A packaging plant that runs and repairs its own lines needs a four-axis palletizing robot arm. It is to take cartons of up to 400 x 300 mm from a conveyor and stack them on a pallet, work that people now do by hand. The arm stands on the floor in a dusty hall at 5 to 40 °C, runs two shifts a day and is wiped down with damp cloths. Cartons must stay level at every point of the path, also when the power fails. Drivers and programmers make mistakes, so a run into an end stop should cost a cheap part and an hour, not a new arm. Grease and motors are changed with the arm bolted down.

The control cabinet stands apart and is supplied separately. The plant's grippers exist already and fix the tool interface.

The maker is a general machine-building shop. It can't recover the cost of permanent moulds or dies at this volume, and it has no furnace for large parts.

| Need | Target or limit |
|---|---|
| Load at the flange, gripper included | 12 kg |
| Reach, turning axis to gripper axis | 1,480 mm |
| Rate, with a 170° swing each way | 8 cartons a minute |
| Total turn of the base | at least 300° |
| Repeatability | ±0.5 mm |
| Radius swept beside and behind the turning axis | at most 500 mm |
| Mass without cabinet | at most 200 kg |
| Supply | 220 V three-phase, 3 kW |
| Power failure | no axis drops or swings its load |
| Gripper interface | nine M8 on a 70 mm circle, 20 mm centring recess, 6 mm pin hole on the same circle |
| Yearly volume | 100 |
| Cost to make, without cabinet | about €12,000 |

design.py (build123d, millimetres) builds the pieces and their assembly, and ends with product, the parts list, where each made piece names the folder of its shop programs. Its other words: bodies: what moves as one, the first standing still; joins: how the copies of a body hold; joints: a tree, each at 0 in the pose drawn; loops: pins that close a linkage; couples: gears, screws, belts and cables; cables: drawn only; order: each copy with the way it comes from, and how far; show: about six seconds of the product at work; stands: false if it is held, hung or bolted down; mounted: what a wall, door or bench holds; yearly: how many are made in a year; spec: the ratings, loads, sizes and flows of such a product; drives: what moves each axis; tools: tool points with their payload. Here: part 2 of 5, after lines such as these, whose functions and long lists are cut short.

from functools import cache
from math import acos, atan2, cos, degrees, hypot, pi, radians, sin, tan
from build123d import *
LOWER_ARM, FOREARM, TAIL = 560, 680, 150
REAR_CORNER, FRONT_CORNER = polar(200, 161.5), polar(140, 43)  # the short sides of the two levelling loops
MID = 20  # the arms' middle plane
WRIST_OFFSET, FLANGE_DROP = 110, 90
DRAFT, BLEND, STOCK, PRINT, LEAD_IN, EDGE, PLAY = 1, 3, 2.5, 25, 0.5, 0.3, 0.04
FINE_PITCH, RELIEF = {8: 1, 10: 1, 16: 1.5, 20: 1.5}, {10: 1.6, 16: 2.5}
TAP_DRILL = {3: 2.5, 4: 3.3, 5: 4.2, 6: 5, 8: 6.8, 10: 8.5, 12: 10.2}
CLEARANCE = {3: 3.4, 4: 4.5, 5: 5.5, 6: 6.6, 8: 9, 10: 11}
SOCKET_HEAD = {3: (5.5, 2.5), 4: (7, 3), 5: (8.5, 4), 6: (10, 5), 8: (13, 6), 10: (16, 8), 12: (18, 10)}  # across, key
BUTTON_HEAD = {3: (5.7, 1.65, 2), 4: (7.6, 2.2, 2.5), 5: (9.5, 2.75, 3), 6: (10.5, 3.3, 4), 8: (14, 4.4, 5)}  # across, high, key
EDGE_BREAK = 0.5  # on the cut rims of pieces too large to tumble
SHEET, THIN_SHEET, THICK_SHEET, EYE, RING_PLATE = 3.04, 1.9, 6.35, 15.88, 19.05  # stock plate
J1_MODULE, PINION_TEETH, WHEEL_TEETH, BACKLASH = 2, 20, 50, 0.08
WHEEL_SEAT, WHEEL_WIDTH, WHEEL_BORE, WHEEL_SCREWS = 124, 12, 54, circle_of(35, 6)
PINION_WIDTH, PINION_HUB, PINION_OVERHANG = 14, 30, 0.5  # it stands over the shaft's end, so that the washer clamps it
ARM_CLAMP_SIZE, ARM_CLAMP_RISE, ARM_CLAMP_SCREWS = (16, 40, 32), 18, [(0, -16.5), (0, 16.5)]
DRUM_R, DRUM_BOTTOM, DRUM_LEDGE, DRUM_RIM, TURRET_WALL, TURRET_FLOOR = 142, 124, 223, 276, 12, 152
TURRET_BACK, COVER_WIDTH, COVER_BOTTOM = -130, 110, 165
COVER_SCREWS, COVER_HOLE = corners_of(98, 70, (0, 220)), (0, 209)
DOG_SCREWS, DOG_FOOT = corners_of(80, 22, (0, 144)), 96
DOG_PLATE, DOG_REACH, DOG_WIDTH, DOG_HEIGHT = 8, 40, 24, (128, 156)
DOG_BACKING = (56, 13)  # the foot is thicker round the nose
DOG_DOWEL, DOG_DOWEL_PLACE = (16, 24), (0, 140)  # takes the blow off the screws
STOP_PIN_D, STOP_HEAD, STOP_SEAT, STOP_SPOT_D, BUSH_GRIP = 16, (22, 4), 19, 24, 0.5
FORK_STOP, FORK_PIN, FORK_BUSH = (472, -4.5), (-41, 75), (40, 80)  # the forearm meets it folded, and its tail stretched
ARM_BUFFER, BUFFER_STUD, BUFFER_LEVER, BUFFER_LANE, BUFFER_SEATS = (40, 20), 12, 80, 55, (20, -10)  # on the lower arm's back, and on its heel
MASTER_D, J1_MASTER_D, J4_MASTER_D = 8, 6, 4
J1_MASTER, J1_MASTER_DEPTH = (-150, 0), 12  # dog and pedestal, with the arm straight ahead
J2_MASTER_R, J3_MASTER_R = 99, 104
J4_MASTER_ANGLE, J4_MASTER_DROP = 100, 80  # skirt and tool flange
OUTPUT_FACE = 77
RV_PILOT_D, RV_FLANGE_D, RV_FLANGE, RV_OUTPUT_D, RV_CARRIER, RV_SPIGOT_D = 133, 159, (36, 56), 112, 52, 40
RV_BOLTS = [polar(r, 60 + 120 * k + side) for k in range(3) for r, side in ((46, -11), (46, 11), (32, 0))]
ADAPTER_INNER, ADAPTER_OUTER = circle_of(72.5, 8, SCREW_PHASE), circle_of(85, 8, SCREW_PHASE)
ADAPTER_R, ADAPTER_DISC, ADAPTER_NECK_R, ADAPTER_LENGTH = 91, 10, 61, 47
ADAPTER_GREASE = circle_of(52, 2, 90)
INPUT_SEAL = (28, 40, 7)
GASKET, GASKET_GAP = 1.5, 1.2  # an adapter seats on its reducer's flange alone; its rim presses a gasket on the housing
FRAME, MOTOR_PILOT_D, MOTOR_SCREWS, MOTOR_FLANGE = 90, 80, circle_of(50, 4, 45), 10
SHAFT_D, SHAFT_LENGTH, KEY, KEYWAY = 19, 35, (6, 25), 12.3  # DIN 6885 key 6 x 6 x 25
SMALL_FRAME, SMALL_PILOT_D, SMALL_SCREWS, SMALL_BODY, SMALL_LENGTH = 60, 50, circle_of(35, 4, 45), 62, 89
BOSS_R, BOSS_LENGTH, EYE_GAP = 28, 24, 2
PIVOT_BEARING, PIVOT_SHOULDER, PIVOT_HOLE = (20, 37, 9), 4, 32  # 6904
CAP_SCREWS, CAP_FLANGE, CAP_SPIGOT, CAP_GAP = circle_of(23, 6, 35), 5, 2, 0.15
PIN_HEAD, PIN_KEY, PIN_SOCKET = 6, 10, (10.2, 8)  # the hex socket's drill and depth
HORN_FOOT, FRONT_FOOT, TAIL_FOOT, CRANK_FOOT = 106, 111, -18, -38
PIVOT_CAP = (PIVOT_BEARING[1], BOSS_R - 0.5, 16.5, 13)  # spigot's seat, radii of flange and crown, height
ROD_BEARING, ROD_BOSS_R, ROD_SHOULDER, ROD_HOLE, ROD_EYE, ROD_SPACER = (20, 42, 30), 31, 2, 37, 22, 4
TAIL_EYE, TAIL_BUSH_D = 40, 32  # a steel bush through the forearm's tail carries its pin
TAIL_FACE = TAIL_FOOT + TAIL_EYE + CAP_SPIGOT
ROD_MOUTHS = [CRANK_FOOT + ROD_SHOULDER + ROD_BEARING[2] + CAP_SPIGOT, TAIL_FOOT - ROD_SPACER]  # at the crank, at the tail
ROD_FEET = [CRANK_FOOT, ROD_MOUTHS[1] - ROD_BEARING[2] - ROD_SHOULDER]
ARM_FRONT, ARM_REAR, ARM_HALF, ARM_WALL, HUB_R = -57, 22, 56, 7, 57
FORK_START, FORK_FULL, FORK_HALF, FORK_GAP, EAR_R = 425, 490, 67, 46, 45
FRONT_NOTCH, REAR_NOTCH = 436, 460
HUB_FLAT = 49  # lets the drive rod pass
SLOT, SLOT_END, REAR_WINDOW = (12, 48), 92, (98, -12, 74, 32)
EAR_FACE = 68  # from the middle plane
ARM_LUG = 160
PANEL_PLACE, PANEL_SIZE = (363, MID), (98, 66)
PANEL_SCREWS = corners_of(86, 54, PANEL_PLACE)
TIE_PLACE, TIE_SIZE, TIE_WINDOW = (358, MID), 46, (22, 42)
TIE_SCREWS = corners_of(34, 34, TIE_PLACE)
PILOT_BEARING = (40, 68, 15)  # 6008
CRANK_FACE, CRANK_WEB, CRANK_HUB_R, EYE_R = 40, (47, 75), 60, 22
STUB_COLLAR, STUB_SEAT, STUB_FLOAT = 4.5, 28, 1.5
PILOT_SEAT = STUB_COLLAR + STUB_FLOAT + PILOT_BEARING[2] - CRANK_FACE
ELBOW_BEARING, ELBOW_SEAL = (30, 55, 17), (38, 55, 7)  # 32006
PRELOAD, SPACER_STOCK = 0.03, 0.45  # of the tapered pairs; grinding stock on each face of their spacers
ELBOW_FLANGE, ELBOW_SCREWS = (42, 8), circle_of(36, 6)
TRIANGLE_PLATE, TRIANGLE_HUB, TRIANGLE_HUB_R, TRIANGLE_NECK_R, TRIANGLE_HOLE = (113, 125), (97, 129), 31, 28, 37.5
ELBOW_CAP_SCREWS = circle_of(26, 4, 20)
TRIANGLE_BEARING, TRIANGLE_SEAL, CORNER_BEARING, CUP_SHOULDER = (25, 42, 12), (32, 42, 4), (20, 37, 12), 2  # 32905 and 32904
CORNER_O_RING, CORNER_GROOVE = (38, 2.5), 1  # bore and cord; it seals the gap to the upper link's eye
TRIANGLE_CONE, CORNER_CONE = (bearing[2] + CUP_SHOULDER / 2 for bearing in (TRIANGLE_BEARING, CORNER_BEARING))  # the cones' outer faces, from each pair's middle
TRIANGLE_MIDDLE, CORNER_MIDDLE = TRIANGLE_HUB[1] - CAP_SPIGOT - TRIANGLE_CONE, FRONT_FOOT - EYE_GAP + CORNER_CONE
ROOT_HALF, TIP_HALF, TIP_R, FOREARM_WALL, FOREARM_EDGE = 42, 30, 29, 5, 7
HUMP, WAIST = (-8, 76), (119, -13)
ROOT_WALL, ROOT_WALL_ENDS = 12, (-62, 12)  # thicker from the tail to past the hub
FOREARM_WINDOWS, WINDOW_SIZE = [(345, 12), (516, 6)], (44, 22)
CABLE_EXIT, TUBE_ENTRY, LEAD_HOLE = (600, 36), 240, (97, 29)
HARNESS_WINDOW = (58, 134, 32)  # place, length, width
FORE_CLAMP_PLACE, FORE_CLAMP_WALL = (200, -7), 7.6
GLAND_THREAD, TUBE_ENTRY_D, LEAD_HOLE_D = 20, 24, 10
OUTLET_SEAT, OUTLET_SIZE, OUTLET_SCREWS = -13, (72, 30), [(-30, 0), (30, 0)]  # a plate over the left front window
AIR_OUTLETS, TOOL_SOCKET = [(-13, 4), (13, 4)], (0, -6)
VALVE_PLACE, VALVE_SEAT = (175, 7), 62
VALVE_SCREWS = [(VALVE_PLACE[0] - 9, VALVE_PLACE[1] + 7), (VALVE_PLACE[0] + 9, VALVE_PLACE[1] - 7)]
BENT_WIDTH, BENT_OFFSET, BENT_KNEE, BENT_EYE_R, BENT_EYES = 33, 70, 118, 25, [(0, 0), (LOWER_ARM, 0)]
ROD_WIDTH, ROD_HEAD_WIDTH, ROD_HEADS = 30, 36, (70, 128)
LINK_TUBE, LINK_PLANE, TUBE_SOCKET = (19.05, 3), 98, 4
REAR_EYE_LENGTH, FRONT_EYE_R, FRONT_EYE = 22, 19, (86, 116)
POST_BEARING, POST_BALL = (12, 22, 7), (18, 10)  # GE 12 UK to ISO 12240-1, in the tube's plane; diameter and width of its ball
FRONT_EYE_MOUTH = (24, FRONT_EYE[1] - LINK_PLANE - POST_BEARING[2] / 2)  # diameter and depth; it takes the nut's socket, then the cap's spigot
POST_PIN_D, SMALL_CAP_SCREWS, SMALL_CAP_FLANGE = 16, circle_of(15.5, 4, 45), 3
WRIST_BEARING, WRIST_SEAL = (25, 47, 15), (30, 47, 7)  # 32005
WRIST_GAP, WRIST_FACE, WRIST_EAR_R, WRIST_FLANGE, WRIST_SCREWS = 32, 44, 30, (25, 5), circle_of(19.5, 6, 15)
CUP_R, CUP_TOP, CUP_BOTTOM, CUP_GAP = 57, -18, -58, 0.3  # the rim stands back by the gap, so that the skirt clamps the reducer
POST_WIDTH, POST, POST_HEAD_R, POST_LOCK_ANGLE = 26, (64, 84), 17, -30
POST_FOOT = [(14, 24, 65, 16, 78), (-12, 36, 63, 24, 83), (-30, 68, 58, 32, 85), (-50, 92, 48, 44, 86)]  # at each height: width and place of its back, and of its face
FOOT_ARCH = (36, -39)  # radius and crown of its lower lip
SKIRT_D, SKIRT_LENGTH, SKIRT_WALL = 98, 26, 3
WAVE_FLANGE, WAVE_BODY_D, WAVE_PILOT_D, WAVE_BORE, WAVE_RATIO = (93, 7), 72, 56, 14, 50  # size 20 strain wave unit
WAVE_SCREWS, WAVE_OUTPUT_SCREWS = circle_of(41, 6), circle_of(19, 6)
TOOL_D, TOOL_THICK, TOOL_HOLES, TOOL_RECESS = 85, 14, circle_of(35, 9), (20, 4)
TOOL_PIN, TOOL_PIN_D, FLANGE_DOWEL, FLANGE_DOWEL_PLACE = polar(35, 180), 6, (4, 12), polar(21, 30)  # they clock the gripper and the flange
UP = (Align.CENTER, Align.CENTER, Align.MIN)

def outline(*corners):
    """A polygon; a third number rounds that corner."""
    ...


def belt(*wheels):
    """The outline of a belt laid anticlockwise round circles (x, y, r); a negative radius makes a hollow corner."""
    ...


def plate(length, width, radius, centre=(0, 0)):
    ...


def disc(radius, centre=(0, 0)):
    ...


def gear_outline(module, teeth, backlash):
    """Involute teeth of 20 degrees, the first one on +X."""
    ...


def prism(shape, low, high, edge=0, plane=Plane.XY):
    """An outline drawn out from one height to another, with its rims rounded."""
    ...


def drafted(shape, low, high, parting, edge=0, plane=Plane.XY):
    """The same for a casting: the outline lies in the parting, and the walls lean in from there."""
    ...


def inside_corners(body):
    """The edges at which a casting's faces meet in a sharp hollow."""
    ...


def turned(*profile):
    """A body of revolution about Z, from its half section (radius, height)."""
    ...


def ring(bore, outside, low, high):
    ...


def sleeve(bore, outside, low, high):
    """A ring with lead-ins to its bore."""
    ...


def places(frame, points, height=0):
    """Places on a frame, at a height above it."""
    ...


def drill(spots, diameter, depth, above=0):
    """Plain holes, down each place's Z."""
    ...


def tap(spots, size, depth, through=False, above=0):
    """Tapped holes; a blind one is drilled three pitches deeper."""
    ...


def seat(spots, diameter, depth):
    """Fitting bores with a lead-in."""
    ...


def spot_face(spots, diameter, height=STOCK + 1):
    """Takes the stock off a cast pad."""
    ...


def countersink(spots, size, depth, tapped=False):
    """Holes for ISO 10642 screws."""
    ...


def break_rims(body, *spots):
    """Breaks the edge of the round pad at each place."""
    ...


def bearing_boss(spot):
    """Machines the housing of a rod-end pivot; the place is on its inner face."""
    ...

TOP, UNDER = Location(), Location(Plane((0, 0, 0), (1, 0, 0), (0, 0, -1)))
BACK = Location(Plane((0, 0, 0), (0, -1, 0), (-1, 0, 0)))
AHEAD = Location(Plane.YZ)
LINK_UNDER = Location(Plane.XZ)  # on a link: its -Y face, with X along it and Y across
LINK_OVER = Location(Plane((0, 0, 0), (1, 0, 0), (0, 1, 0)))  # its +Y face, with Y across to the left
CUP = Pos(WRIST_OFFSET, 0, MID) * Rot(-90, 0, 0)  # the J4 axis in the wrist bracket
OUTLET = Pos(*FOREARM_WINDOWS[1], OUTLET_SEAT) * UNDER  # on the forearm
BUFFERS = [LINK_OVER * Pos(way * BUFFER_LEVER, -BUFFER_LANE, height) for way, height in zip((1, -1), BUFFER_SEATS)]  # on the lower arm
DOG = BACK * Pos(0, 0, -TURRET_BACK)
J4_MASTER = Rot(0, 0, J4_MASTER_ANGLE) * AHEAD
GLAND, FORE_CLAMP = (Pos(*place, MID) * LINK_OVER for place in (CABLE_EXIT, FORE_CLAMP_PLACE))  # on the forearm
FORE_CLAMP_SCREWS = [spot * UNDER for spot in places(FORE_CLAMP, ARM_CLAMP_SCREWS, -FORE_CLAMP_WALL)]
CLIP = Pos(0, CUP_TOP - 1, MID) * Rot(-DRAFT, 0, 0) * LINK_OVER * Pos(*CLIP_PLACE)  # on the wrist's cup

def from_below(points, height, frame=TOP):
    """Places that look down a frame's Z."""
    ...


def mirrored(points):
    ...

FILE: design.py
@cache
def make_rear_cover():
    with BuildPart() as cover:
        extrude(plate(COVER_WIDTH, DRUM_RIM - COVER_BOTTOM, 2, (0, (DRUM_RIM + COVER_BOTTOM) / 2)), SHEET)
        drill(places(TOP, [*COVER_SCREWS, COVER_HOLE], SHEET), CLEARANCE[4], SHEET)
    return cover.part


DOG_MASTER = DOG.inverse() * Pos(*J1_MASTER, DOG_HEIGHT[1])


@cache
def make_stop_dog():
    low, high = DRUM_BOTTOM, COVER_BOTTOM - 1
    with BuildPart() as dog:
        extrude(plate(DOG_FOOT, high - low, 2, (0, (low + high) / 2)), DOG_PLATE)
        extrude(plate(DOG_BACKING[0], high - low, 2, (0, (low + high) / 2)), DOG_BACKING[1])
        extrude(plate(DOG_WIDTH, DOG_HEIGHT[1] - DOG_HEIGHT[0], 2, (0, sum(DOG_HEIGHT) / 2)), DOG_REACH)
        drill(places(TOP, DOG_SCREWS, DOG_PLATE), CLEARANCE[6], DOG_PLATE)
        drill(places(TOP, DOG_SCREWS, DOG_PLATE), 11, 3.5)
        seat(from_below([DOG_DOWEL_PLACE], 0), DOG_DOWEL[0], DOG_DOWEL[1] / 2)
        drill([DOG_MASTER], J1_MASTER_D, DOG_HEIGHT[1] - DOG_HEIGHT[0])
    return dog.part


def pinion_blank():
    tip, bore, hub, top = J1_MODULE * (PINION_TEETH + 2) / 2, SHAFT_D / 2, PINION_HUB / 2, SHAFT_LENGTH - 4 + PINION_OVERHANG
    return turned((bore, 0), (tip, 0), (tip, PINION_WIDTH), (hub, PINION_WIDTH), (hub, top - LEAD_IN), (hub - LEAD_IN, top), (bore + LEAD_IN, top), (bore, top - LEAD_IN))


@cache
def make_j1_pinion():
    """Case-hardened, keyed to the motor shaft."""
    with BuildPart() as pinion:
        add(pinion_blank())
        split(bisect_by=Plane.XY.offset(PINION_WIDTH), keep=Keep.TOP)
        extrude(gear_outline(J1_MODULE, PINION_TEETH, BACKLASH) - disc(SHAFT_D / 2), PINION_WIDTH, dir=(0, 0, 1))
        Box(KEYWAY, KEY[0], SHAFT_LENGTH, align=(Align.MIN, Align.CENTER, Align.MIN), mode=Mode.SUBTRACT)
    return pinion.part


def wheel_blank():
    tip, bore = J1_MODULE * (WHEEL_TEETH + 2) / 2, WHEEL_BORE / 2
    return turned((bore + LEAD_IN, 0), (tip, 0), (tip, WHEEL_WIDTH), (bore, WHEEL_WIDTH), (bore, LEAD_IN))


@cache
def make_j1_wheel():
    """Hardened, screwed to the reducer's input sleeve."""
    with BuildPart() as wheel:
        extrude(gear_outline(J1_MODULE, WHEEL_TEETH, BACKLASH), WHEEL_WIDTH)
        seat([UNDER], WHEEL_BORE, WHEEL_WIDTH)
        drill(places(TOP, WHEEL_SCREWS, WHEEL_WIDTH), CLEARANCE[5], WHEEL_WIDTH)
        drill(places(TOP, WHEEL_SCREWS, WHEEL_WIDTH), 10, 5.5)
    return wheel.part


@cache
def make_motor_adapter():
    top, register, pilot, seal = ADAPTER_LENGTH, RV_PILOT_D / 2, MOTOR_PILOT_D / 2, INPUT_SEAL[1] / 2
    land = RV_FLANGE_D / 2
    outside = [(land - EDGE, 0), (land, EDGE), (land, GASKET_GAP), (ADAPTER_R, GASKET_GAP), (ADAPTER_R, ADAPTER_DISC - 1), (ADAPTER_R - 1, ADAPTER_DISC),
               (ADAPTER_NECK_R + 1, ADAPTER_DISC), (ADAPTER_NECK_R, ADAPTER_DISC + 1), (ADAPTER_NECK_R, top - 1), (ADAPTER_NECK_R - 1, top)]
    inside = [(pilot + LEAD_IN, top), (pilot, top - LEAD_IN), (pilot, top - 4), (seal + LEAD_IN, top - 4), (seal, top - 4 - LEAD_IN), (seal, top - 11), (16, top - 11),
              (16, top - 15), (42, top - 15), (42, 10), (55, 10), (55, 5), (register, 5), (register, 1), (register + 1, 0)]
    with BuildPart() as adapter:
        add(turned(*outside, *inside))
        drill(places(TOP, ADAPTER_INNER, ADAPTER_DISC), CLEARANCE[6], ADAPTER_DISC)
        drill(places(TOP, ADAPTER_OUTER, ADAPTER_DISC), CLEARANCE[5], ADAPTER_DISC)
        tap(places(TOP, MOTOR_SCREWS, top), 6, 12)
        drill(places(TOP, ADAPTER_GREASE, top), TAP_DRILL[6], top - 10)
        tap(places(TOP, ADAPTER_GREASE, top), 6, 10)
    return adapter.part


@cache
def make_adapter_gasket():
    """Keeps dirt and water out of the reducer's recess."""
    with BuildPart() as gasket:
        add(ring(RV_FLANGE_D + 1, 2 * ADAPTER_R, 0, GASKET))
        drill(places(TOP, ADAPTER_OUTER, GASKET), CLEARANCE[5], GASKET)
    return gasket.part


# Lower arm, crank and drive rod

@cache
def lower_arm_skin():
    side = belt((0, 0, HUB_R), (FORK_FULL - 8, ARM_FRONT + 80, 80), (LOWER_ARM, 0, EAR_R), (FORK_FULL - 22, ARM_REAR + 120, -120), (65, ARM_REAR + 12, -12))
    flank = [(-70, ARM_HALF), (FORK_START, ARM_HALF, 100), (FORK_FULL, FORK_HALF, 100), (LOWER_ARM + 60, FORK_HALF)]
    plan = outline(*[(x, MID + half, *r) for x, half, *r in flank], *[(x, MID - half, *r) for x, half, *r in flank[::-1]])
    with BuildPart() as skin:
        add(drafted(side, MID - FORK_HALF - 3, MID + FORK_HALF + 3, MID))
        add(prism(plan, -100, 100, plane=Plane.XZ), mode=Mode.INTERSECT)
        fillet(rims(skin, ARM_HALF - 1), 4)
        add(prism(disc(HUB_R - 2), MID - ARM_HALF + 5, OUTPUT_FACE + STOCK))
        add(prism(disc(EAR_R - 2, (LOWER_ARM, 0)), MID - EAR_FACE - STOCK, MID + EAR_FACE + STOCK))
        lug = outline((ARM_LUG - 17, ARM_FRONT + 4), (ARM_LUG, ARM_FRONT - 20, 4), (ARM_LUG + 17, ARM_FRONT + 4))
        add(prism(lug, MID + ARM_HALF - 20, MID + ARM_HALF - 1))
        add(heel())
        left = MID - ARM_HALF - 1
        add(drafted(plate(2 * HUB_R, 20, 1, (0, HUB_FLAT + 10)), left, left + 18, left), mode=Mode.SUBTRACT)
    return skin.part


def heel():
    """Hangs from the right hub, and carries the buffer of the forward stop."""
    end, top, low = -BUFFER_LEVER - ARM_BUFFER[0] / 2, BUFFER_SEATS[1] + 2, BUFFER_LANE - ARM_BUFFER[0] / 2
    body = drafted(outline((-18, top), (end, top, 3), (end + 2, -28, 10), (-18, 5 - HUB_R)), low, MID + ARM_HALF - 1, low, edge=2)
    return body - prism(disc(HUB_R + 1) + plate(96, 2 * HUB_R + 4, 1), low - 1, SLOT[1])


def across(edge):
    """True for the seams that run straight across a link's flank."""
    return edge.geom_type == GeomType.LINE and abs((edge @ 0).X - (edge @ 1).X) < 2


@cache
def lower_arm_room():
    front, rear, half = ARM_FRONT + ARM_WALL + 1, ARM_REAR - ARM_WALL - 1, ARM_HALF - ARM_WALL
    fork = outline((FRONT_NOTCH, -75), (FRONT_NOTCH, front), (REAR_NOTCH, rear - 20), (REAR_NOTCH, rear + 4), (REAR_NOTCH - 40, rear + 24), (REAR_NOTCH - 40, 65),
                   (LOWER_ARM + 65, 65), (LOWER_ARM + 65, -75))
    slot = outline((-115, -75), (SLOT_END, -75), (SLOT_END, front + 10), (70, rear - 5), (50, rear + 4), (50, 75), (-115, 75))
    with BuildPart() as room:
        add(prism(plate(rear - front, 2 * half, 5, ((front + rear) / 2, MID)), 58, REAR_NOTCH + 2, edge=4, plane=Plane.YZ))
        add(prism(fork, MID - FORK_GAP, MID + FORK_GAP, edge=6))
        add(prism(slot, *SLOT, edge=5))
        x, z, length, width = REAR_WINDOW
        add(prism(plate(length, width, 14, (x, z)), -ARM_REAR - 20, -rear + 6, plane=Plane.XZ))
        add(prism(plate(PANEL_SIZE[0] - 26, PANEL_SIZE[1] - 26, 8, PANEL_PLACE), -front - 6, -ARM_FRONT + 20, plane=Plane.XZ))
        add(prism(plate(*TIE_WINDOW, 4, TIE_PLACE), -ARM_REAR - 20, -rear + 6, plane=Plane.XZ))
        add(prism(disc(PILOT_BEARING[1] / 2 - STOCK - 1), MID - ARM_HALF - 15, SLOT[0] + 6))
        add([heel(), BUFFERS[0] * prism(disc(ARM_BUFFER[0] / 2 + 2), -BUFFER_STUD - 2, -1)], mode=Mode.SUBTRACT)
    return room.part


@cache
def lower_arm_casting():
    with BuildPart() as casting:
        add(lower_arm_skin())
        add(lower_arm_room(), mode=Mode.SUBTRACT)
    return casting.part


@cache
def make_lower_arm():
    right_ear, left_ear = Pos(LOWER_ARM, 0, MID + EAR_FACE), Pos(LOWER_ARM, 0, MID - EAR_FACE) * UNDER
    with BuildPart() as arm:
        add(lower_arm_casting())
        hub = Pos(0, 0, OUTPUT_FACE)
        spot_face([hub], 2 * HUB_R + 4)
        seat([hub], RV_SPIGOT_D, OUTPUT_FACE - SLOT[1] + 1)
        tap(places(hub, RV_BOLTS), 8, 20)
        seat([Pos(0, 0, MID - ARM_HALF) * UNDER], PILOT_BEARING[1] - 0.02, PILOT_SEAT - MID + ARM_HALF)
        spot_face([right_ear, left_ear], 2 * EAR_R + 4)
        break_rims(arm, hub, right_ear, left_ear)
        seat([right_ear], ELBOW_SEAL[0], 2 * EAR_FACE)
        tap(places(right_ear, ELBOW_SCREWS), 5, 14)
        seat([left_ear], TRIANGLE_BEARING[1], 3)
        tap(places(left_ear, ELBOW_CAP_SCREWS), 4, 9)
        spot_face(from_below([FORK_STOP], FORK_PIN[0]), STOP_SPOT_D, 8)
        seat(from_below([FORK_STOP], FORK_PIN[0]), STOP_PIN_D, FORK_PIN[1] - FORK_PIN[0] + 1)
        drill(from_below([(J2_MASTER_R, 0)], MID - ARM_HALF), MASTER_D, ARM_WALL + 0.5)
        # Seats of the panel, the tie plate and the buffers
        add(prism(plate(PANEL_SIZE[0] + 2, PANEL_SIZE[1] + 2, 7, PANEL_PLACE), -ARM_FRONT - 1, -ARM_FRONT + 2, plane=Plane.XZ), mode=Mode.SUBTRACT)
        tap(places(LINK_UNDER, PANEL_SCREWS, -ARM_FRONT - 1), 3, ARM_WALL + 1, through=True)
        add(prism(plate(TIE_SIZE + 2, TIE_SIZE + 2, 7, TIE_PLACE), -ARM_REAR - 2, -ARM_REAR + 1, plane=Plane.XZ), mode=Mode.SUBTRACT)
        tap(places(LINK_OVER, mirrored(TIE_SCREWS), ARM_REAR - 1), 4, ARM_WALL + 1, through=True)
        spot_face(BUFFERS, ARM_BUFFER[0] + 2)
        tap(BUFFERS, 8, BUFFER_STUD + 2)
    return arm.part


@cache
def make_front_panel():
    with BuildPart() as panel:
        extrude(plate(*PANEL_SIZE, 6, PANEL_PLACE), THIN_SHEET)
        drill(places(TOP, PANEL_SCREWS, THIN_SHEET), CLEARANCE[3], THIN_SHEET)
    return panel.part


@cache
def make_tie_plate():
    """Carries the lower arm's harness clamp."""
    with BuildPart() as tie:
        extrude(plate(TIE_SIZE, TIE_SIZE, 6), SHEET)
        drill(places(Pos(-TIE_PLACE[0], -TIE_PLACE[1]), TIE_SCREWS, SHEET), CLEARANCE[4], SHEET)
        drill(places(TOP, ARM_CLAMP_SCREWS, SHEET), CLEARANCE[4], SHEET)
    return tie.part


@cache
def crank_casting():
    """Its Z points to the robot's left."""
    with BuildPart() as casting:
        add(drafted(belt((0, 0, 48), (95, -EYE_R - 100, -100), (TAIL, 0, EYE_R), (95, EYE_R + 100, -100)), *CRANK_WEB, CRANK_WEB[0] + 12, edge=3))
        add(drafted(disc(CRANK_HUB_R), CRANK_FACE - STOCK, OUTPUT_FACE + STOCK, CRANK_WEB[0] + 12))
        add(drafted(disc(EYE_R - 3, (TAIL, 0)), CRANK_FACE - STOCK, CRANK_WEB[0] + 6, CRANK_WEB[0] + 6))
        fillet(inside_corners(casting), BLEND)
    return casting.part


@cache
def make_crank():
    with BuildPart() as crank:
        add(crank_casting())
        with Locations((0, 0, CRANK_FACE)):
            Box(4 * TAIL, 2 * TAIL, OUTPUT_FACE - CRANK_FACE, align=UP, mode=Mode.INTERSECT)
        hub = Pos(0, 0, OUTPUT_FACE)
        break_rims(crank, hub, *from_below([(0, 0), (TAIL, 0)], CRANK_FACE))
        seat([hub], RV_SPIGOT_D, OUTPUT_FACE - CRANK_FACE)
        tap(places(hub, RV_BOLTS), 8, 20)
        eye = Pos(TAIL, 0, CRANK_FACE + ROD_EYE)
        spot_face([eye], 32, CRANK_WEB[1] - CRANK_FACE)
        seat([eye], ROD_BEARING[0], ROD_EYE)
        drill([Pos(J3_MASTER_R, 0, CRANK_WEB[1])], MASTER_D, CRANK_WEB[1] - CRANK_WEB[0])
    return crank.part


@cache
def make_shoulder_stub():
    """Pressed into the crank. It slides in the lower arm's pilot bearing, which so takes no thrust."""
    r, press, end = (PILOT_BEARING[0] - 0.02) / 2, (RV_SPIGOT_D + 0.05) / 2, PILOT_SEAT + CRANK_FACE + STUB_FLOAT
    with BuildPart() as stub:
        add(turned((0, -STUB_SEAT), (press - 1, -STUB_SEAT), (press, 2 - STUB_SEAT), (press, 0), (23.5, 0), (23.5, STUB_COLLAR), (r, STUB_COLLAR),
                   (r, end), (r - 1, end + 2), (0, end + 2)))
    return stub.part


ROD_ENDS = list(zip((0, LOWER_ARM), ROD_FEET, ROD_MOUTHS))


@cache
def drive_rod_casting():
    half, head, low, high = ROD_WIDTH / 2, ROD_HEAD_WIDTH / 2, ROD_HEADS[0], LOWER_ARM - ROD_HEADS[1]
    flank = [(0, head), (low, head, 4), (low + 4, half, 4), (high - 4, half, 4), (high, head, 4), (LOWER_ARM, head)]
    bar = outline(*flank, *[(x, -y, *r) for x, y, *r in flank[::-1]])
    parting = CRANK_FOOT + EYE / 2
    with BuildPart() as casting:
        add(drafted(bar, CRANK_FOOT + 1, CRANK_FOOT + EYE - 1, parting, edge=1.5))
        for x, foot, mouth in ROD_ENDS:
            add(drafted(disc(ROD_BOSS_R, (x, 0)), foot - STOCK, mouth + STOCK, parting))
        fillet(inside_corners(casting), BLEND)
    return casting.part


@cache
def make_drive_rod():
    with BuildPart() as rod:
        add(drive_rod_casting())
        for x, foot, mouth in ROD_ENDS:
            faces = [Pos(x, 0, mouth), Pos(x, 0, foot) * UNDER]
            spot_face(faces, 2 * ROD_BOSS_R + 4)
            break_rims(rod, *faces)
            seat(faces[1:], ROD_HOLE, mouth - foot)
            seat([Pos(x, 0, mouth)], ROD_BEARING[1] - 0.02, mouth - foot - ROD_SHOULDER)
        tap(places(TOP, ELBOW_CAP_SCREWS, ROD_MOUTHS[0]), 4, 9)
    return rod.part


# Forearm

def forearm_plan(inset=0):
    flank = [(-TAIL - 40, MID - TAIL_FOOT - 1), (-90, MID - TAIL_FOOT - 1, 100), (-45, ROOT_HALF - 1, 100), (60, ROOT_HALF - 1, 100), (FOREARM - 45, TIP_HALF - 1, 100), (FOREARM + 40, TIP_HALF - 1)]
    return outline(*[(x, MID + half - inset, *r) for x, half, *r in flank], *[(x, MID - half + inset, *r) for x, half, *r in flank[::-1]])


def rims(body, off_middle):
    """The edges round both flanks of a link."""
    return body.edges().filter_by(lambda e: min(abs((e @ t).Z - MID) for t in (0, 0.5, 1)) > off_middle and not across(e))


def forearm_side(inset=0):
    return belt((-TAIL, 1, 31 - inset), (-75, -130, -100 - inset), (0, 0, 42 - inset), (WAIST[0] + 20, WAIST[1] - 150, -150 - inset), (FOREARM, 0, TIP_R - inset),
                (HUMP[0] + 4, HUMP[1] - 14, 14 - inset), (-88, 84, -50 - inset))


@cache
def forearm_skin():
    with BuildPart() as skin:
        add(drafted(forearm_side(), MID - ROOT_HALF - 3, MID + ROOT_HALF + 3, MID))
        add(prism(forearm_plan(), -100, 100, plane=Plane.XZ), mode=Mode.INTERSECT)
        fillet(rims(skin, TIP_HALF - 2), FOREARM_EDGE)
        tail = TAIL_FACE - 2
        add(prism(outline((-TAIL - 40, tail), (-106, tail, 14), (-92, MID + ROOT_HALF + 5), (-TAIL - 40, MID + ROOT_HALF + 5)), -100, 100, plane=Plane.XZ), mode=Mode.SUBTRACT)
        add(prism(disc(34), MID - ROOT_HALF - STOCK, MID + ROOT_HALF + STOCK))
        add(prism(disc(TIP_R - 1, (FOREARM, 0)), MID - TIP_HALF - STOCK, MID + TIP_HALF + STOCK))
        add(prism(disc(BOSS_R, (-TAIL, 0)), TAIL_FOOT + 8, TAIL_FACE + STOCK))
        add(drafted(disc(EYE_R, (-TAIL, 0)), TAIL_FOOT - STOCK, TAIL_FOOT + 2, TAIL_FOOT + 2))
        add(OUTLET * drafted(plate(OUTLET_SIZE[0] + 4, OUTLET_SIZE[1] + 4, 6), -4, 0, -4))
        add(prism(plate(40, 24, 5, VALVE_PLACE), MID + 20, VALVE_SEAT + STOCK))
        add(GLAND * drafted(disc(14), -5, 0, -5))
    return skin.part


@cache
def forearm_room():
    with BuildPart() as room:
        add(prism(forearm_side(FOREARM_WALL + 1), MID - ROOT_HALF, MID + ROOT_HALF))
        add(prism(forearm_plan(FOREARM_WALL), -100, 100, plane=Plane.XZ), mode=Mode.INTERSECT)
        fillet(rims(room, TIP_HALF - FOREARM_WALL - 2), 3)
        back, front = ROOT_WALL_ENDS
        with Locations((front, 0, MID)):
            Box(FOREARM - front - 36, 200, 200, align=(Align.MIN, Align.CENTER, Align.CENTER), mode=Mode.INTERSECT)
        pocket = outline((back, -20), (front + 10, -20), (front + 10, HUMP[1] - ROOT_WALL), (HUMP[0] + 4, HUMP[1] - ROOT_WALL, 10), (back, 26, 10))
        add(prism(pocket, MID - ROOT_HALF + ROOT_WALL + 1, MID + ROOT_HALF - ROOT_WALL - 1, edge=5))
        add(prism(plate(44, 28, 7, VALVE_PLACE), VALVE_SEAT - 13, 100), mode=Mode.SUBTRACT)
        x, length, width = HARNESS_WINDOW
        add(prism(outline((-90, -50), (105, -50), (105, -11, 5), (-90, -17)), -50, 100), mode=Mode.SUBTRACT)  # backs the lands that meet the fork's stop
        for window in FOREARM_WINDOWS:
            add(prism(plate(*WINDOW_SIZE, 3, window), MID - ROOT_HALF - 10, MID + ROOT_HALF + 10))
        add(prism(plate(length, width, 8, (x, MID)), 0, 55, plane=Plane.XZ))  # the harness comes in from the fork, round the hub
        add(prism(belt((0, 0, 37), (-20, -20, 21)), -50, 100), mode=Mode.SUBTRACT)
        add(FORE_CLAMP * prism(plate(ARM_CLAMP_SIZE[0] + 8, ARM_CLAMP_SIZE[1] + 6, 5), -4, 0), mode=Mode.SUBTRACT)
    return room.part


@cache
def forearm_casting():
    with BuildPart() as casting:
        add(forearm_skin())
        add(forearm_room(), mode=Mode.SUBTRACT)
    return casting.part


@cache
def make_forearm():
    """Heat-treated to T6. The tail sees 6 MPa for each kN in the drive rod: 70 at full torque, 150 in a crash into a J3 stop, against a yield of 165."""
    with BuildPart() as forearm:
        add(forearm_casting())
        for x, half, pad, bearing, seal in ((0, ROOT_HALF, 76, ELBOW_BEARING, ELBOW_SEAL), (FOREARM, TIP_HALF, 60, WRIST_BEARING, WRIST_SEAL)):
            mouths = [Pos(x, 0, MID + half), Pos(x, 0, MID - half) * UNDER]
            spot_face(mouths, pad)
            break_rims(forearm, *mouths)
            drill(mouths[:1], bearing[1] - 7, 2 * half)
            seat(mouths, bearing[1], bearing[2] + seal[2])
        mouth = Pos(-TAIL, 0, TAIL_FACE)
        spot_face([mouth, Pos(-TAIL, 0, TAIL_FOOT) * UNDER], 2 * BOSS_R + 4)
        break_rims(forearm, mouth, Pos(-TAIL, 0, TAIL_FOOT) * UNDER)
        seat([mouth], PIVOT_BEARING[1], CAP_SPIGOT)
        seat([Pos(-TAIL, 0, TAIL_FOOT) * UNDER], TAIL_BUSH_D, TAIL_EYE)
        tap(places(mouth, CAP_SCREWS), 4, 9)
        spot_face([Pos(*VALVE_PLACE, VALVE_SEAT)], 50)
        tap(places(TOP, VALVE_SCREWS, VALVE_SEAT), 3, 8)
        tap(places(OUTLET, OUTLET_SCREWS), 4, 9, through=True)
        tap([GLAND], GLAND_THREAD, 10, through=True)
        countersink(FORE_CLAMP_SCREWS, 4, FORE_CLAMP_WALL)
        drill(places(TOP, [LEAD_HOLE], MID + ROOT_HALF), LEAD_HOLE_D, 10)
        drill([LINK_UNDER * Pos(TUBE_ENTRY, MID, 22)], TUBE_ENTRY_D, 18)
    return forearm.part

@cache
def make_outlet_plate():
    """Takes the gripper's two air couplings and its signal socket; the tubes are pushed in before it is screwed on."""
    with BuildPart() as outlet:
        extrude(plate(*OUTLET_SIZE, 4), THICK_SHEET)
        drill(places(TOP, OUTLET_SCREWS, THICK_SHEET), CLEARANCE[4], THICK_SHEET)
        tap(places(TOP, AIR_OUTLETS, THICK_SHEET), 12, THICK_SHEET, through=True)
        tap([Pos(*TOOL_SOCKET, THICK_SHEET)], 8, THICK_SHEET, through=True)
    return outlet.part


# Levelling links

@cache
def triangle_casting():
    parting = sum(TRIANGLE_PLATE) / 2
    with BuildPart() as casting:
        add(drafted(belt((0, 0, TRIANGLE_HUB_R + 2), (*FRONT_CORNER, 19), (-16, 88, -50), (*REAR_CORNER, 17)), *TRIANGLE_PLATE, parting, edge=2))
        add(drafted(disc(TRIANGLE_HUB_R), parting, TRIANGLE_HUB[1] + STOCK, parting))
        add(drafted(disc(TRIANGLE_NECK_R), TRIANGLE_HUB[0] - STOCK, parting, parting))
        for corner, foot, under in ((REAR_CORNER, HORN_FOOT, 0), (FRONT_CORNER, FRONT_FOOT, CORNER_GROOVE + STOCK)):
            add(drafted(disc(BOSS_R, corner), foot - under, foot + BOSS_LENGTH + STOCK, parting))
        fillet(inside_corners(casting), BLEND)
    return casting.part


@cache
def make_triangle():
    with BuildPart() as triangle:
        add(triangle_casting())
        bearing_boss(Pos(*REAR_CORNER, HORN_FOOT))
        hub, neck = Pos(0, 0, TRIANGLE_HUB[1]), Pos(0, 0, TRIANGLE_HUB[0]) * UNDER
        front, ledge = Pos(*FRONT_CORNER, FRONT_FOOT + BOSS_LENGTH), Pos(*FRONT_CORNER, FRONT_FOOT) * UNDER
        rim = ledge * Pos(0, 0, CORNER_GROOVE)
        spot_face([hub, neck], 2 * TRIANGLE_HUB_R + 4)
        spot_face([front, rim], 2 * BOSS_R + 4)
        break_rims(triangle, hub, neck, front, rim, Pos(*REAR_CORNER, HORN_FOOT + BOSS_LENGTH))
        drill([hub], TRIANGLE_HOLE, TRIANGLE_HUB[1] - TRIANGLE_HUB[0])
        drill([front], PIVOT_HOLE, BOSS_LENGTH)
        drill([rim], CORNER_O_RING[0] + 2 * CORNER_O_RING[1], CORNER_GROOVE)
        for mouths, bearing, middle in (((hub, neck), TRIANGLE_BEARING, TRIANGLE_MIDDLE), ((front, ledge), CORNER_BEARING, CORNER_MIDDLE)):
            for mouth in mouths:
                seat([mouth], bearing[1], abs(mouth.position.Z - middle) - CUP_SHOULDER / 2)
        tap(places(hub, ELBOW_CAP_SCREWS) + places(front, CAP_SCREWS), 4, 9)
    return triangle.part


@cache
def bent_link_blank():
    with BuildPart() as link:
        with BuildSketch() as blank:
            with BuildLine():
                FilletPolyline((0, 0), (BENT_KNEE, BENT_OFFSET), (LOWER_ARM - BENT_KNEE, BENT_OFFSET), (LOWER_ARM, 0), radius=BENT_WIDTH / 2 + 8)
                offset(amount=BENT_WIDTH / 2)
            make_face()
            with Locations(*BENT_EYES):
                Circle(BENT_EYE_R)
            fillet(blank.vertices().filter_by(lambda v: 0 < v.X < LOWER_ARM and v.Y < BENT_EYE_R + 1), 10)
        extrude(amount=EYE)
    return link.part


@cache
def make_bent_link():
    with BuildPart() as link:
        add(bent_link_blank())
        chamfer(link.edges().filter_by(Plane.XY), EDGE_BREAK)
        seat(places(TOP, BENT_EYES, EYE) + from_below(BENT_EYES, 0), PIVOT_BEARING[0], EYE)
    return link.part


@cache
def make_link_tube():
    with BuildPart() as tube:
        add(ring(LINK_TUBE[0] - 2 * LINK_TUBE[1], LINK_TUBE[0], EYE_R - TUBE_SOCKET, FOREARM - FRONT_EYE_R + TUBE_SOCKET))
    return tube.part


@cache
def make_rear_eye():
    top = FRONT_FOOT - EYE_GAP
    low, bore = top - REAR_EYE_LENGTH, CORNER_BEARING[0] / 2
    with BuildPart() as eye:
        add(turned((15, low), (EYE_R - LEAD_IN, low), (EYE_R, low + LEAD_IN), (EYE_R, top - LEAD_IN), (EYE_R - LEAD_IN, top), (bore, top),
                   (bore, CORNER_PIN_SEAT + LEAD_IN), (bore + LEAD_IN, CORNER_PIN_SEAT), (15, CORNER_PIN_SEAT)))
        drill([AHEAD * Pos(0, LINK_PLANE, EYE_R)], 19.1, TUBE_SOCKET)
    return eye.part


@cache
def make_front_eye():
    (low, top), r = FRONT_EYE, FRONT_EYE_R
    with BuildPart() as eye:
        add(turned((9, low), (r - 1, low), (r, low + 1), (r, top - LEAD_IN), (r - LEAD_IN, top), (9, top)))
        seat([Pos(0, 0, top)], *FRONT_EYE_MOUTH)
        seat([Pos(0, 0, top - FRONT_EYE_MOUTH[1])], *POST_BEARING[1:])
        drill([BACK * Pos(0, LINK_PLANE, r)], 19.1, TUBE_SOCKET)
        tap(places(TOP, SMALL_CAP_SCREWS, top), 3, 6)
    return eye.part


# Pins, spacers and caps

def threaded_end(size, shoulder, length):
    """The outline of a stud from its shoulder, with relief and lead-in; a negative length points down."""
    way, r, depth = (1 if length > 0 else -1), size / 2, 0.7 * FINE_PITCH[size]
    relief = way * RELIEF[size]
    return [(r - depth, shoulder), (r - depth, shoulder + relief), (r, shoulder + relief), (r, shoulder + length - way * depth), (r - depth, shoulder + length), (0, shoulder + length)]


PIVOT_GRIP = EYE + EYE_GAP + PIVOT_SHOULDER + 2 * PIVOT_BEARING[2]
CORNER_PIN_SEAT = CORNER_MIDDLE + CORNER_CONE - PIVOT_GRIP  # the floor of the rear eye's counterbore
ROD_GRIP, TAIL_GRIP = (eye + ROD_SPACER + ROD_BEARING[2] for eye in (ROD_EYE, TAIL_EYE))


def pin_blank(grip):
    """Stands on the underside of its head."""
    r, end, hole, floor = (PIVOT_BEARING[0] - 0.02) / 2, grip - RELIEF[16], PIN_SOCKET[0] / 2, PIN_SOCKET[1] + 2 - PIN_HEAD
    return turned((0, floor), (hole, floor), (hole, -PIN_HEAD), (13.5, -PIN_HEAD), (14, LEAD_IN - PIN_HEAD), (14, 0), (r, 0), (r, end - 1), (r - LEAD_IN, end), *threaded_end(16, end, 11.5))


def socket_pin(grip):
    """A hex key holds it while its nut is tightened."""
    with BuildPart() as pin:
        add(pin_blank(grip))
        add(prism(hexagon(PIN_KEY), -PIN_HEAD, PIN_SOCKET[1] - PIN_HEAD), mode=Mode.SUBTRACT)
    return pin.part


@cache
def make_pivot_pin():
    return socket_pin(PIVOT_GRIP)


@cache
def make_rod_pin():
    return socket_pin(ROD_GRIP)


@cache
def make_tail_pin():
    return socket_pin(TAIL_GRIP)


@cache
def make_tail_bush():
    """Pressed into the forearm's tail. The pin's nut clamps it against the rod's bearing, so no aluminium lies in the grip."""
    bore, r = (ROD_BEARING[0] + 0.02) / 2, (TAIL_BUSH_D + 0.05) / 2
    with BuildPart() as bush:
        add(turned((bore + LEAD_IN, -ROD_SPACER), (14, -ROD_SPACER), (20, 1 - ROD_SPACER), (20, 0), (r, 0), (r, TAIL_EYE - 2), (r - LEAD_IN, TAIL_EYE),
                   (bore + LEAD_IN, TAIL_EYE), (bore, TAIL_EYE - LEAD_IN), (bore, LEAD_IN - ROD_SPACER)))
    return bush.part


@cache
def make_rod_spacer():
    """Its broad face lies on the crank, its narrow one on the bearing's inner ring."""
    bore = (ROD_BEARING[0] + 0.1) / 2
    with BuildPart() as spacer:
        add(turned((bore + LEAD_IN, 0), (18, 0), (18, ROD_SPACER - 1), (14, ROD_SPACER), (bore + LEAD_IN, ROD_SPACER), (bore, ROD_SPACER - LEAD_IN), (bore, LEAD_IN)))
    return spacer.part


@cache
def make_pivot_spacer():
    with BuildPart() as spacer:
        add(sleeve(PIVOT_BEARING[0] + 0.1, 24.4, 0, EYE_GAP + PIVOT_SHOULDER))
    return spacer.part


def cap_body(bearing_d, flange_r, boss_r, height, room, flange=CAP_FLANGE, depth=CAP_SPIGOT, wall=2.25):
    """A round cap that keeps a bearing's outer ring and hides the nut under its raised middle."""
    spigot, room_r, low = (bearing_d - PLAY) / 2, boss_r - 2, CAP_GAP - depth
    mouth = spigot - wall
    return turned((mouth, low), (spigot - LEAD_IN, low), (spigot, low + LEAD_IN), (spigot, 0), (flange_r, 0), (flange_r, flange - LEAD_IN), (flange_r - LEAD_IN, flange),
                  (boss_r, flange), (boss_r, height - 1.5), (boss_r - 1.5, height), (0, height), (0, room), (room_r, room), (room_r, 2), (mouth, 1))


@cache
def make_pivot_cap():
    with BuildPart() as cap:
        add(cap_body(*PIVOT_CAP, 10, wall=1.25))
        drill(places(TOP, CAP_SCREWS, CAP_FLANGE), CLEARANCE[4], CAP_FLANGE)
    return cap.part


@cache
def make_horn_cap():
    with BuildPart() as cap:
        add(cap_body(*PIVOT_CAP, 8))
        drill(places(TOP, CAP_SCREWS, CAP_FLANGE), CLEARANCE[4], CAP_FLANGE)
        tap([Pos(0, 0, 13)], 4, 5, through=True)
    return cap.part


@cache
def make_elbow_cap():
    with BuildPart() as cap:
        add(cap_body(TRIANGLE_BEARING[1], TRIANGLE_HUB_R - 0.5, 19.5, 15, 12))
        drill(places(TOP, ELBOW_CAP_SCREWS, CAP_FLANGE), CLEARANCE[4], CAP_FLANGE)
    return cap.part


@cache
def make_small_cap():
    with BuildPart() as cap:
        add(cap_body(FRONT_EYE_MOUTH[0], FRONT_EYE_R, 11.5, 9, 6.5, flange=SMALL_CAP_FLANGE, depth=FRONT_EYE_MOUTH[1]))
        drill(places(TOP, SMALL_CAP_SCREWS, SMALL_CAP_FLANGE), CLEARANCE[3], SMALL_CAP_FLANGE)
    return cap.part


ELBOW_CONE = ROOT_HALF - ELBOW_SEAL[2]  # the outer faces of the tapered bearings, from the middle plane
WRIST_CONE = TIP_HALF - WRIST_SEAL[2]
TRIANGLE_SEAT = TRIANGLE_MIDDLE - TRIANGLE_CONE
ELBOW_BUSH_END = MID - EAR_FACE + CAP_SPIGOT


@cache
def make_elbow_pin():
    face, (flange_r, flange) = MID + EAR_FACE, ELBOW_FLANGE
    neck, journal, stub = (ELBOW_SEAL[0] - 0.02) / 2, (ELBOW_BEARING[0] - 0.02) / 2, (TRIANGLE_BEARING[0] - 0.02) / 2
    left, right, collar = ELBOW_BUSH_END + 8, TRIANGLE_HUB[1] - CAP_SPIGOT - 0.5, TRIANGLE_SEAL[0] / 2
    with BuildPart() as pin:
        add(turned(*threaded_end(16, left, -21)[::-1], (journal - 1, left), (journal, left + 2), (journal, MID + ELBOW_CONE), (neck - LEAD_IN, MID + ELBOW_CONE),
                   (neck, MID + ELBOW_CONE + 1), (neck, face), (flange_r, face), (flange_r, face + flange - 1), (flange_r - 1, face + flange), (collar, face + flange),
                   (collar, TRIANGLE_SEAT - 1), (collar - LEAD_IN, TRIANGLE_SEAT), (stub, TRIANGLE_SEAT), (stub, right - 1), (stub - LEAD_IN, right), *threaded_end(16, right, 13)))
        drill(places(TOP, ELBOW_SCREWS, face + flange), CLEARANCE[5], flange)
    return pin.part


@cache
def make_elbow_bush():
    """Slides in the left ear, so that the nut preloads the tapered bearings and doesn't bend the fork."""
    r, bore, top = (ELBOW_SEAL[0] - 0.02) / 2, ELBOW_BEARING[0] / 2, MID - ELBOW_CONE - ELBOW_BUSH_END
    with BuildPart() as bush:
        add(turned((8.5, 0), (r - LEAD_IN, 0), (r, LEAD_IN), (r, top - 1), (r - LEAD_IN, top), (bore + LEAD_IN, top), (bore, top - LEAD_IN), (bore, 6), (8.5, 6)))
    return bush.part


def cone_spacer(bearing, cone, stock=0):
    """Lies between two cones. At assembly their gap is measured, and it is ground to that less the preload. Its rim centres it for the pin."""
    bore, r, rim, half, lead = bearing[0] / 2 + 0.1, bearing[0] / 2 + 3.5, bearing[1] / 2 - 4, cone - bearing[2] - PRELOAD / 2 + stock, LEAD_IN + stock
    end = [(rim, 3), (r, 3), (r, half), (bore + lead, half), (bore, half - lead)]
    return turned(*end, *mirrored(end[::-1]))


@cache
def make_elbow_spacer():
    with BuildPart() as spacer:
        add(cone_spacer(ELBOW_BEARING, ELBOW_CONE))
    return spacer.part


@cache
def make_wrist_spacer():
    with BuildPart() as spacer:
        add(cone_spacer(WRIST_BEARING, WRIST_CONE))
    return spacer.part


def cone_shim(bearing, stock=0):
    """Lies between two cones in the triangle. At assembly their gap is measured, and it is ground to that less the preload."""
    half = (CUP_SHOULDER - PRELOAD) / 2 + stock
    return ring(bearing[0] + 0.2, bearing[0] + 4.4, -half, half)


@cache
def make_triangle_shim():
    with BuildPart() as shim:
        add(cone_shim(TRIANGLE_BEARING))
    return shim.part


@cache
def make_corner_shim():
    with BuildPart() as shim:
        add(cone_shim(CORNER_BEARING))
    return shim.part


@cache
def make_wrist_pin():
    face, (flange_r, flange), end = MID + WRIST_FACE, WRIST_FLANGE, MID - WRIST_FACE + 6
    neck, journal = (WRIST_SEAL[0] - 0.02) / 2, (WRIST_BEARING[0] - 0.02) / 2
    with BuildPart() as pin:
        add(turned((0, end), (journal - 1, end), (journal, end + 2), (journal, MID + WRIST_CONE), (neck - LEAD_IN, MID + WRIST_CONE), (neck, MID + WRIST_CONE + 1),
                   (neck, face), (flange_r, face), (flange_r, face + flange - EDGE), (flange_r - EDGE, face + flange), (0, face + flange)))
        countersink(places(TOP, WRIST_SCREWS, face + flange), 4, flange)
        tap([Pos(0, 0, end) * UNDER], 8, 16)
        tap([Pos(0, 0, face + flange)], 5, 10)  # for the puller
    return pin.part


@cache
def make_wrist_bush():
    r, bore, (flange_r, flange), top = (WRIST_SEAL[0] - 0.02) / 2, WRIST_BEARING[0] / 2, WRIST_FLANGE, WRIST_FACE - WRIST_CONE
    with BuildPart() as bush:
        add(turned((4.5, -flange), (flange_r - LEAD_IN, -flange), (flange_r, LEAD_IN - flange), (flange_r, -0.5), (r, -0.5), (r, top - 1), (r - LEAD_IN, top),
                   (bore + LEAD_IN, top), (bore, top - LEAD_IN), (bore, 4), (4.5, 4)))
    return bush.part


POST_SEAT, POST_NUT_SEAT = LINK_PLANE - POST_BALL[1] / 2, LINK_PLANE + POST_BALL[1] / 2
POST_MIDDLE, POST_FLAT = sum(POST) / 2 - 2, (7, 8)
POST_PIN = Pos(*FRONT_CORNER) * Rot(0, 0, POST_LOCK_ANGLE)
POST_LOCK = POST_PIN * Pos(0, 0, POST_MIDDLE) * AHEAD


@cache
def make_post_pin():
    r, journal, low, end = (POST_PIN_D - 0.02) / 2, (POST_BEARING[0] - 0.02) / 2, POST[0] - 4, POST_NUT_SEAT - RELIEF[10]
    with BuildPart() as pin:
        add(turned((0, low), (r - LEAD_IN, low), (r, low + LEAD_IN), (r, POST_SEAT - LEAD_IN), (r - LEAD_IN, POST_SEAT), (journal, POST_SEAT), (journal, end - LEAD_IN),
                   (journal - LEAD_IN, end), *threaded_end(10, end, 7.8)))
        with Locations((POST_FLAT[0], 0, POST_MIDDLE)):
            Box(4, POST_PIN_D, POST_FLAT[1], align=(Align.MIN, Align.CENTER, Align.CENTER), mode=Mode.SUBTRACT)  # flat for the lock screw
    return pin.part


# Wrist

def wrist_fork():
    """The gap in which the forearm's tip swings."""
    return prism(belt((30, 50, 30), (-60, 50, 10), (-60, -60, 10), (-5, -60, 10)), MID - WRIST_GAP, MID + WRIST_GAP)


def cup_room():
    recess, bore, step = WAVE_FLANGE[0] / 2 - STOCK, SMALL_PILOT_D / 2 - STOCK, CUP_BOTTOM + WAVE_FLANGE[1] - STOCK
    return CUP * turned((0, CUP_BOTTOM - PRINT), (recess, CUP_BOTTOM - PRINT), (recess, step, 2), (bore, step, 2), (bore, CUP_TOP + PRINT), (0, CUP_TOP + PRINT))


def post_foot():
    """The post flares out into the cup, and ends in an arched lip."""
    x, (radius, crown) = FRONT_CORNER[0], FOOT_ARCH
    with BuildPart(mode=Mode.PRIVATE) as foot:
        loft([Plane.XZ.offset(-y) * outline((x - back / 2, inner), (x + back / 2, inner), (x + face / 2, outer, 8), (x - face / 2, outer, 8)) for y, back, inner, face, outer in POST_FOOT])
        add(drafted(disc(radius, (x, crown - radius)), MID, POST[1] + 4, POST[1] + 4), mode=Mode.SUBTRACT)
    return foot.part


@cache
def wrist_skin():
    x, y = FRONT_CORNER
    ear = belt((0, 0, WRIST_EAR_R), (48, CUP_BOTTOM + 13, 12), (WRIST_OFFSET - 20, CUP_BOTTOM + 3, 2), (WRIST_OFFSET - 20, CUP_TOP - 4, 2), (54, CUP_TOP + 18, -20))
    post = belt((x, CUP_TOP, POST_WIDTH / 2 + 3), (x, y, POST_WIDTH / 2 - 2))
    with BuildPart() as skin:
        add(drafted(ear, MID - WRIST_FACE + 1, MID + WRIST_FACE - 1, MID, edge=2))
        for way in (1, -1):
            inner = MID + way * (WRIST_FACE - 4)
            add(drafted(disc(WRIST_FLANGE[0] + 1), inner, inner + way * (STOCK + 4), inner))
        for radius, top in ((CUP_R, CUP_TOP - 1), (41, CUP_TOP + STOCK + 0.7)):
            flats = outline((0, CUP_BOTTOM - STOCK - 1), (2 * WRIST_OFFSET, CUP_BOTTOM - STOCK - 1), (2 * WRIST_OFFSET, top), (0, top))
            add(CUP * prism(disc(radius), CUP_BOTTOM - 10, 0) & drafted(flats, MID - CUP_R - 5, MID + CUP_R + 5, MID))
        add(drafted(post, POST[0], POST[1] - 4, POST[0] + 5, edge=4))
        add(drafted(belt((x, CUP_BOTTOM + 28, 6), (x, y - 14, 5)), POST[0] + 4, POST[1], POST[0] + 4, edge=3))
        add(post_foot())
        add(drafted(disc(POST_HEAD_R, FRONT_CORNER), POST[0] - 4, POST[1] + STOCK, POST[0] + 5))
    return skin.part


@cache
def make_wrist_bracket():
    with BuildPart() as bracket:
        add(wrist_skin())
        add([wrist_fork(), cup_room()], mode=Mode.SUBTRACT)
        right = Pos(0, 0, MID + WRIST_FACE)
        spot_face([right, Pos(0, 0, MID - WRIST_FACE) * UNDER], 2 * WRIST_FLANGE[0] + 6)
        seat([right], WRIST_SEAL[0], 2 * WRIST_FACE)
        tap(places(right, WRIST_SCREWS), 4, WRIST_FACE - WRIST_GAP + 1, through=True)
        head = Pos(*FRONT_CORNER, POST[1])
        spot_face([head], 2 * POST_HEAD_R + 4)
        seat([head], POST_PIN_D, POST[1] - POST[0] + 5)
        tap([POST_LOCK * Pos(0, 0, POST_HEAD_R)], 6, POST_HEAD_R - 5, through=True)
        # J4 seats
        rim, floor = (CUP * Pos(0, 0, CUP_BOTTOM + height) * UNDER for height in (CUP_GAP, WAVE_FLANGE[1]))
        spot_face([rim], 2 * CUP_R + 4, 2 * STOCK)
        seat([rim], WAVE_FLANGE[0] + 1, WAVE_FLANGE[1] - CUP_GAP)
        seat([floor], WAVE_PILOT_D, 21)
        drill([floor], SMALL_PILOT_D, 40)
        tap(places(floor, WAVE_SCREWS), 5, 16)
        spot_face([CUP * Pos(0, 0, CUP_TOP)], 84)
        tap(places(CUP, SMALL_SCREWS, CUP_TOP), 4, 10)
        tap([CLIP], 4, 10)
    return bracket.part


SKIRT_MASTER = J4_MASTER * Pos(0, -J4_MASTER_DROP - CUP_BOTTOM, SKIRT_D / 2)
FLANGE_MASTER = J4_MASTER * Pos(0, FLANGE_DROP - J4_MASTER_DROP, TOOL_D / 2)


@cache
def make_wrist_skirt():
    """Hangs under the cup, round the J4 reducer."""
    r, bore = SKIRT_D / 2, (WAVE_BODY_D + 0.2) / 2
    with BuildPart() as skirt:
        add(turned((bore + LEAD_IN, 0), (r, 0), (r, 1 - SKIRT_LENGTH), (r - 1, -SKIRT_LENGTH), (r - SKIRT_WALL, -SKIRT_LENGTH), (r - SKIRT_WALL, -4), (bore, -4), (bore, -LEAD_IN)))
        drill(places(TOP, WAVE_SCREWS), CLEARANCE[5], 4)
        drill([SKIRT_MASTER], J4_MASTER_D, SKIRT_WALL + 1)
    return skirt.part


@cache
def make_tool_flange():
    """Stands on the face that takes the gripper."""
    r, (recess, depth), spigot = TOOL_D / 2, TOOL_RECESS, WAVE_BORE / 2 - PLAY
    with BuildPart() as flange:
        add(turned((3, depth), (recess / 2, depth), (recess / 2, LEAD_IN), (recess / 2 + LEAD_IN, 0), (r - LEAD_IN, 0), (r, LEAD_IN), (r, TOOL_THICK - LEAD_IN), (r - LEAD_IN, TOOL_THICK),
                   (spigot, TOOL_THICK), (spigot, TOOL_THICK + 2.5), (6.5, TOOL_THICK + 3), (3, TOOL_THICK + 3)))
        tap(from_below(TOOL_HOLES, 0), 8, TOOL_THICK, through=True)
        drill(from_below(WAVE_OUTPUT_SCREWS, 0), CLEARANCE[6], TOOL_THICK)
        drill(from_below(WAVE_OUTPUT_SCREWS, 0), 11, 7)
        drill(from_below([TOOL_PIN], 0), TOOL_PIN_D, TOOL_THICK)
        drill(from_below([FLANGE_DOWEL_PLACE], 0), FLANGE_DOWEL[0], TOOL_THICK)
        drill([FLANGE_MASTER], J4_MASTER_D, 6)
    return flange.part


# Bought parts

def hexagon(across):
    with BuildSketch(mode=Mode.PRIVATE) as sketch:
        RegularPolygon(across / 2, 6, major_radius=False)
    return sketch.sketch


def shank(size, length):
    return [(0, -length), (size * 0.4, -length), (size / 2, size * 0.1 - length)]


@cache
def socket_screw(size, length):
    head, key = SOCKET_HEAD[size]
    with BuildPart() as screw:
        add(turned(*shank(size, length), (size / 2, 0), (head / 2, 0), (head / 2, size * 0.9), (head / 2 - size * 0.1, size), (0, size)))
        add(prism(hexagon(key), size * 0.45, size), mode=Mode.SUBTRACT)
    return screw.part


@cache
def button_screw(size, length):
    head, high, key = BUTTON_HEAD[size]
    with BuildPart() as screw:
        add(turned(*shank(size, length), (size / 2, 0), (head / 2, 0), (head / 2, high * 0.15), (head * 0.4, high * 0.65, high), (key * 0.65, high), (0, high)))
        add(prism(hexagon(key), high * 0.3, high), mode=Mode.SUBTRACT)
    return screw.part


@cache
def sunk_screw(size, length):
    with BuildPart() as screw:
        add(turned(*shank(size, length), (size / 2, -0.62 * size), (1.12 * size, 0), (0, 0)))
        add(prism(hexagon(BUTTON_HEAD[size][2]), -0.45 * size, 0), mode=Mode.SUBTRACT)
    return screw.part


@cache
def set_screw(size, length):
    with BuildPart() as screw:
        add(turned(*shank(size, length), (size / 2, 0), (0, 0)))
        add(prism(hexagon(size / 2), -0.4 * length, 0), mode=Mode.SUBTRACT)
    return screw.part


@cache
def thin_nut(size):
    with BuildPart() as nut:
        extrude(hexagon({10: 16, 16: 24}[size]), size / 2)
        Cylinder(size / 2, size / 2, align=UP, mode=Mode.SUBTRACT)
    return nut.part


@cache
def plain_ring(bore, outside, width):
    with BuildPart() as part:
        add(ring(bore, outside, 0, width))
    return part.part


@cache
def bearing_ring(size, inner):
    """One ring of a sealed bearing; the inner one carries the balls or rollers and the seals."""
    bore, outside, width = size[0] / 2, size[1] / 2, size[2]
    land, race, groove = bore + 0.28 * (outside - bore), bore + 0.72 * (outside - bore), 0.08 * (outside - bore)
    track = lambda r: [(r, 0.3 * width), (r + groove, 0.45 * width), (r + groove, 0.55 * width), (r, 0.7 * width)]
    with BuildPart() as part:
        if inner:
            add(turned((bore + EDGE, 0), (land, 0), (land, 0.5), (race, 0.5), *track(race), (race, width - 0.5), (land, width - 0.5), (land, width), (bore + EDGE, width), (bore, width - EDGE), (bore, EDGE)))
        else:
            add(turned((race + 0.03, 0), (outside - EDGE, 0), (outside, EDGE), (outside, width - EDGE), (outside - EDGE, width), (race + 0.03, width), *track(race + 0.03)[::-1]))
    return part.part


@cache
def spherical_ring(size, ball, inner):
    """The ball of a spherical plain bearing, or its lined outer ring, about their common centre."""
    with BuildPart() as part:
        if inner:
            add(ring(size[0], size[1], -ball[1] / 2, ball[1] / 2))
            Sphere(ball[0] / 2, mode=Mode.INTERSECT)
        else:
            Cylinder(size[1] / 2, size[2])
            chamfer(part.edges().filter_by(GeomType.CIRCLE), EDGE)
            Sphere(ball[0] / 2 + 0.015, mode=Mode.SUBTRACT)
    return part.part


@cache
def tapered_ring(size, cone):
    """The cone with its rollers, or the cup; the large end of the cone is on top."""
    bore, outside, width = size[0] / 2, size[1] / 2, size[2]
    small, large = outside - 4.5, outside - 1.5
    with BuildPart() as part:
        if cone:
            add(turned((bore, 0), (bore + 3.5, 0), (bore + 3.5, 1), (small, 1), (large, width - 2), (bore + 5, width - 2), (bore + 5, width), (bore + EDGE, width), (bore, width - EDGE)))
        else:
            add(turned((small + 0.03, 0), (outside, 0), (outside, width - 2), (large + 0.03, width - 2), (small + 0.03, 1)))
    return part.part


@cache
def lip_seal(size):
    """Its lip points down."""
    bore, outside, width = size[0] / 2, size[1] / 2, size[2]
    with BuildPart() as seal:
        add(turned((outside - 1.5, 0), (outside, 0), (outside, width), (bore + 0.6, width), (bore + 0.6, 3), (bore, 2), (bore + 0.6, 1), (bore + 2, 1), (bore + 2, width - 1.5), (outside - 1.5, width - 1.5)))
    return seal.part


@cache
def o_ring(bore, cord):
    with BuildPart() as part:
        Torus((bore + cord) / 2, cord / 2)
    return part.part


@cache
def dowel(size):
    r, length, lead = size[0] / 2, size[1], size[0] / 10
    with BuildPart() as pin:
        add(turned((0, 0), (r - lead, 0), (r, lead), (r, length - lead), (r - lead, length), (0, length)))
    return pin.part
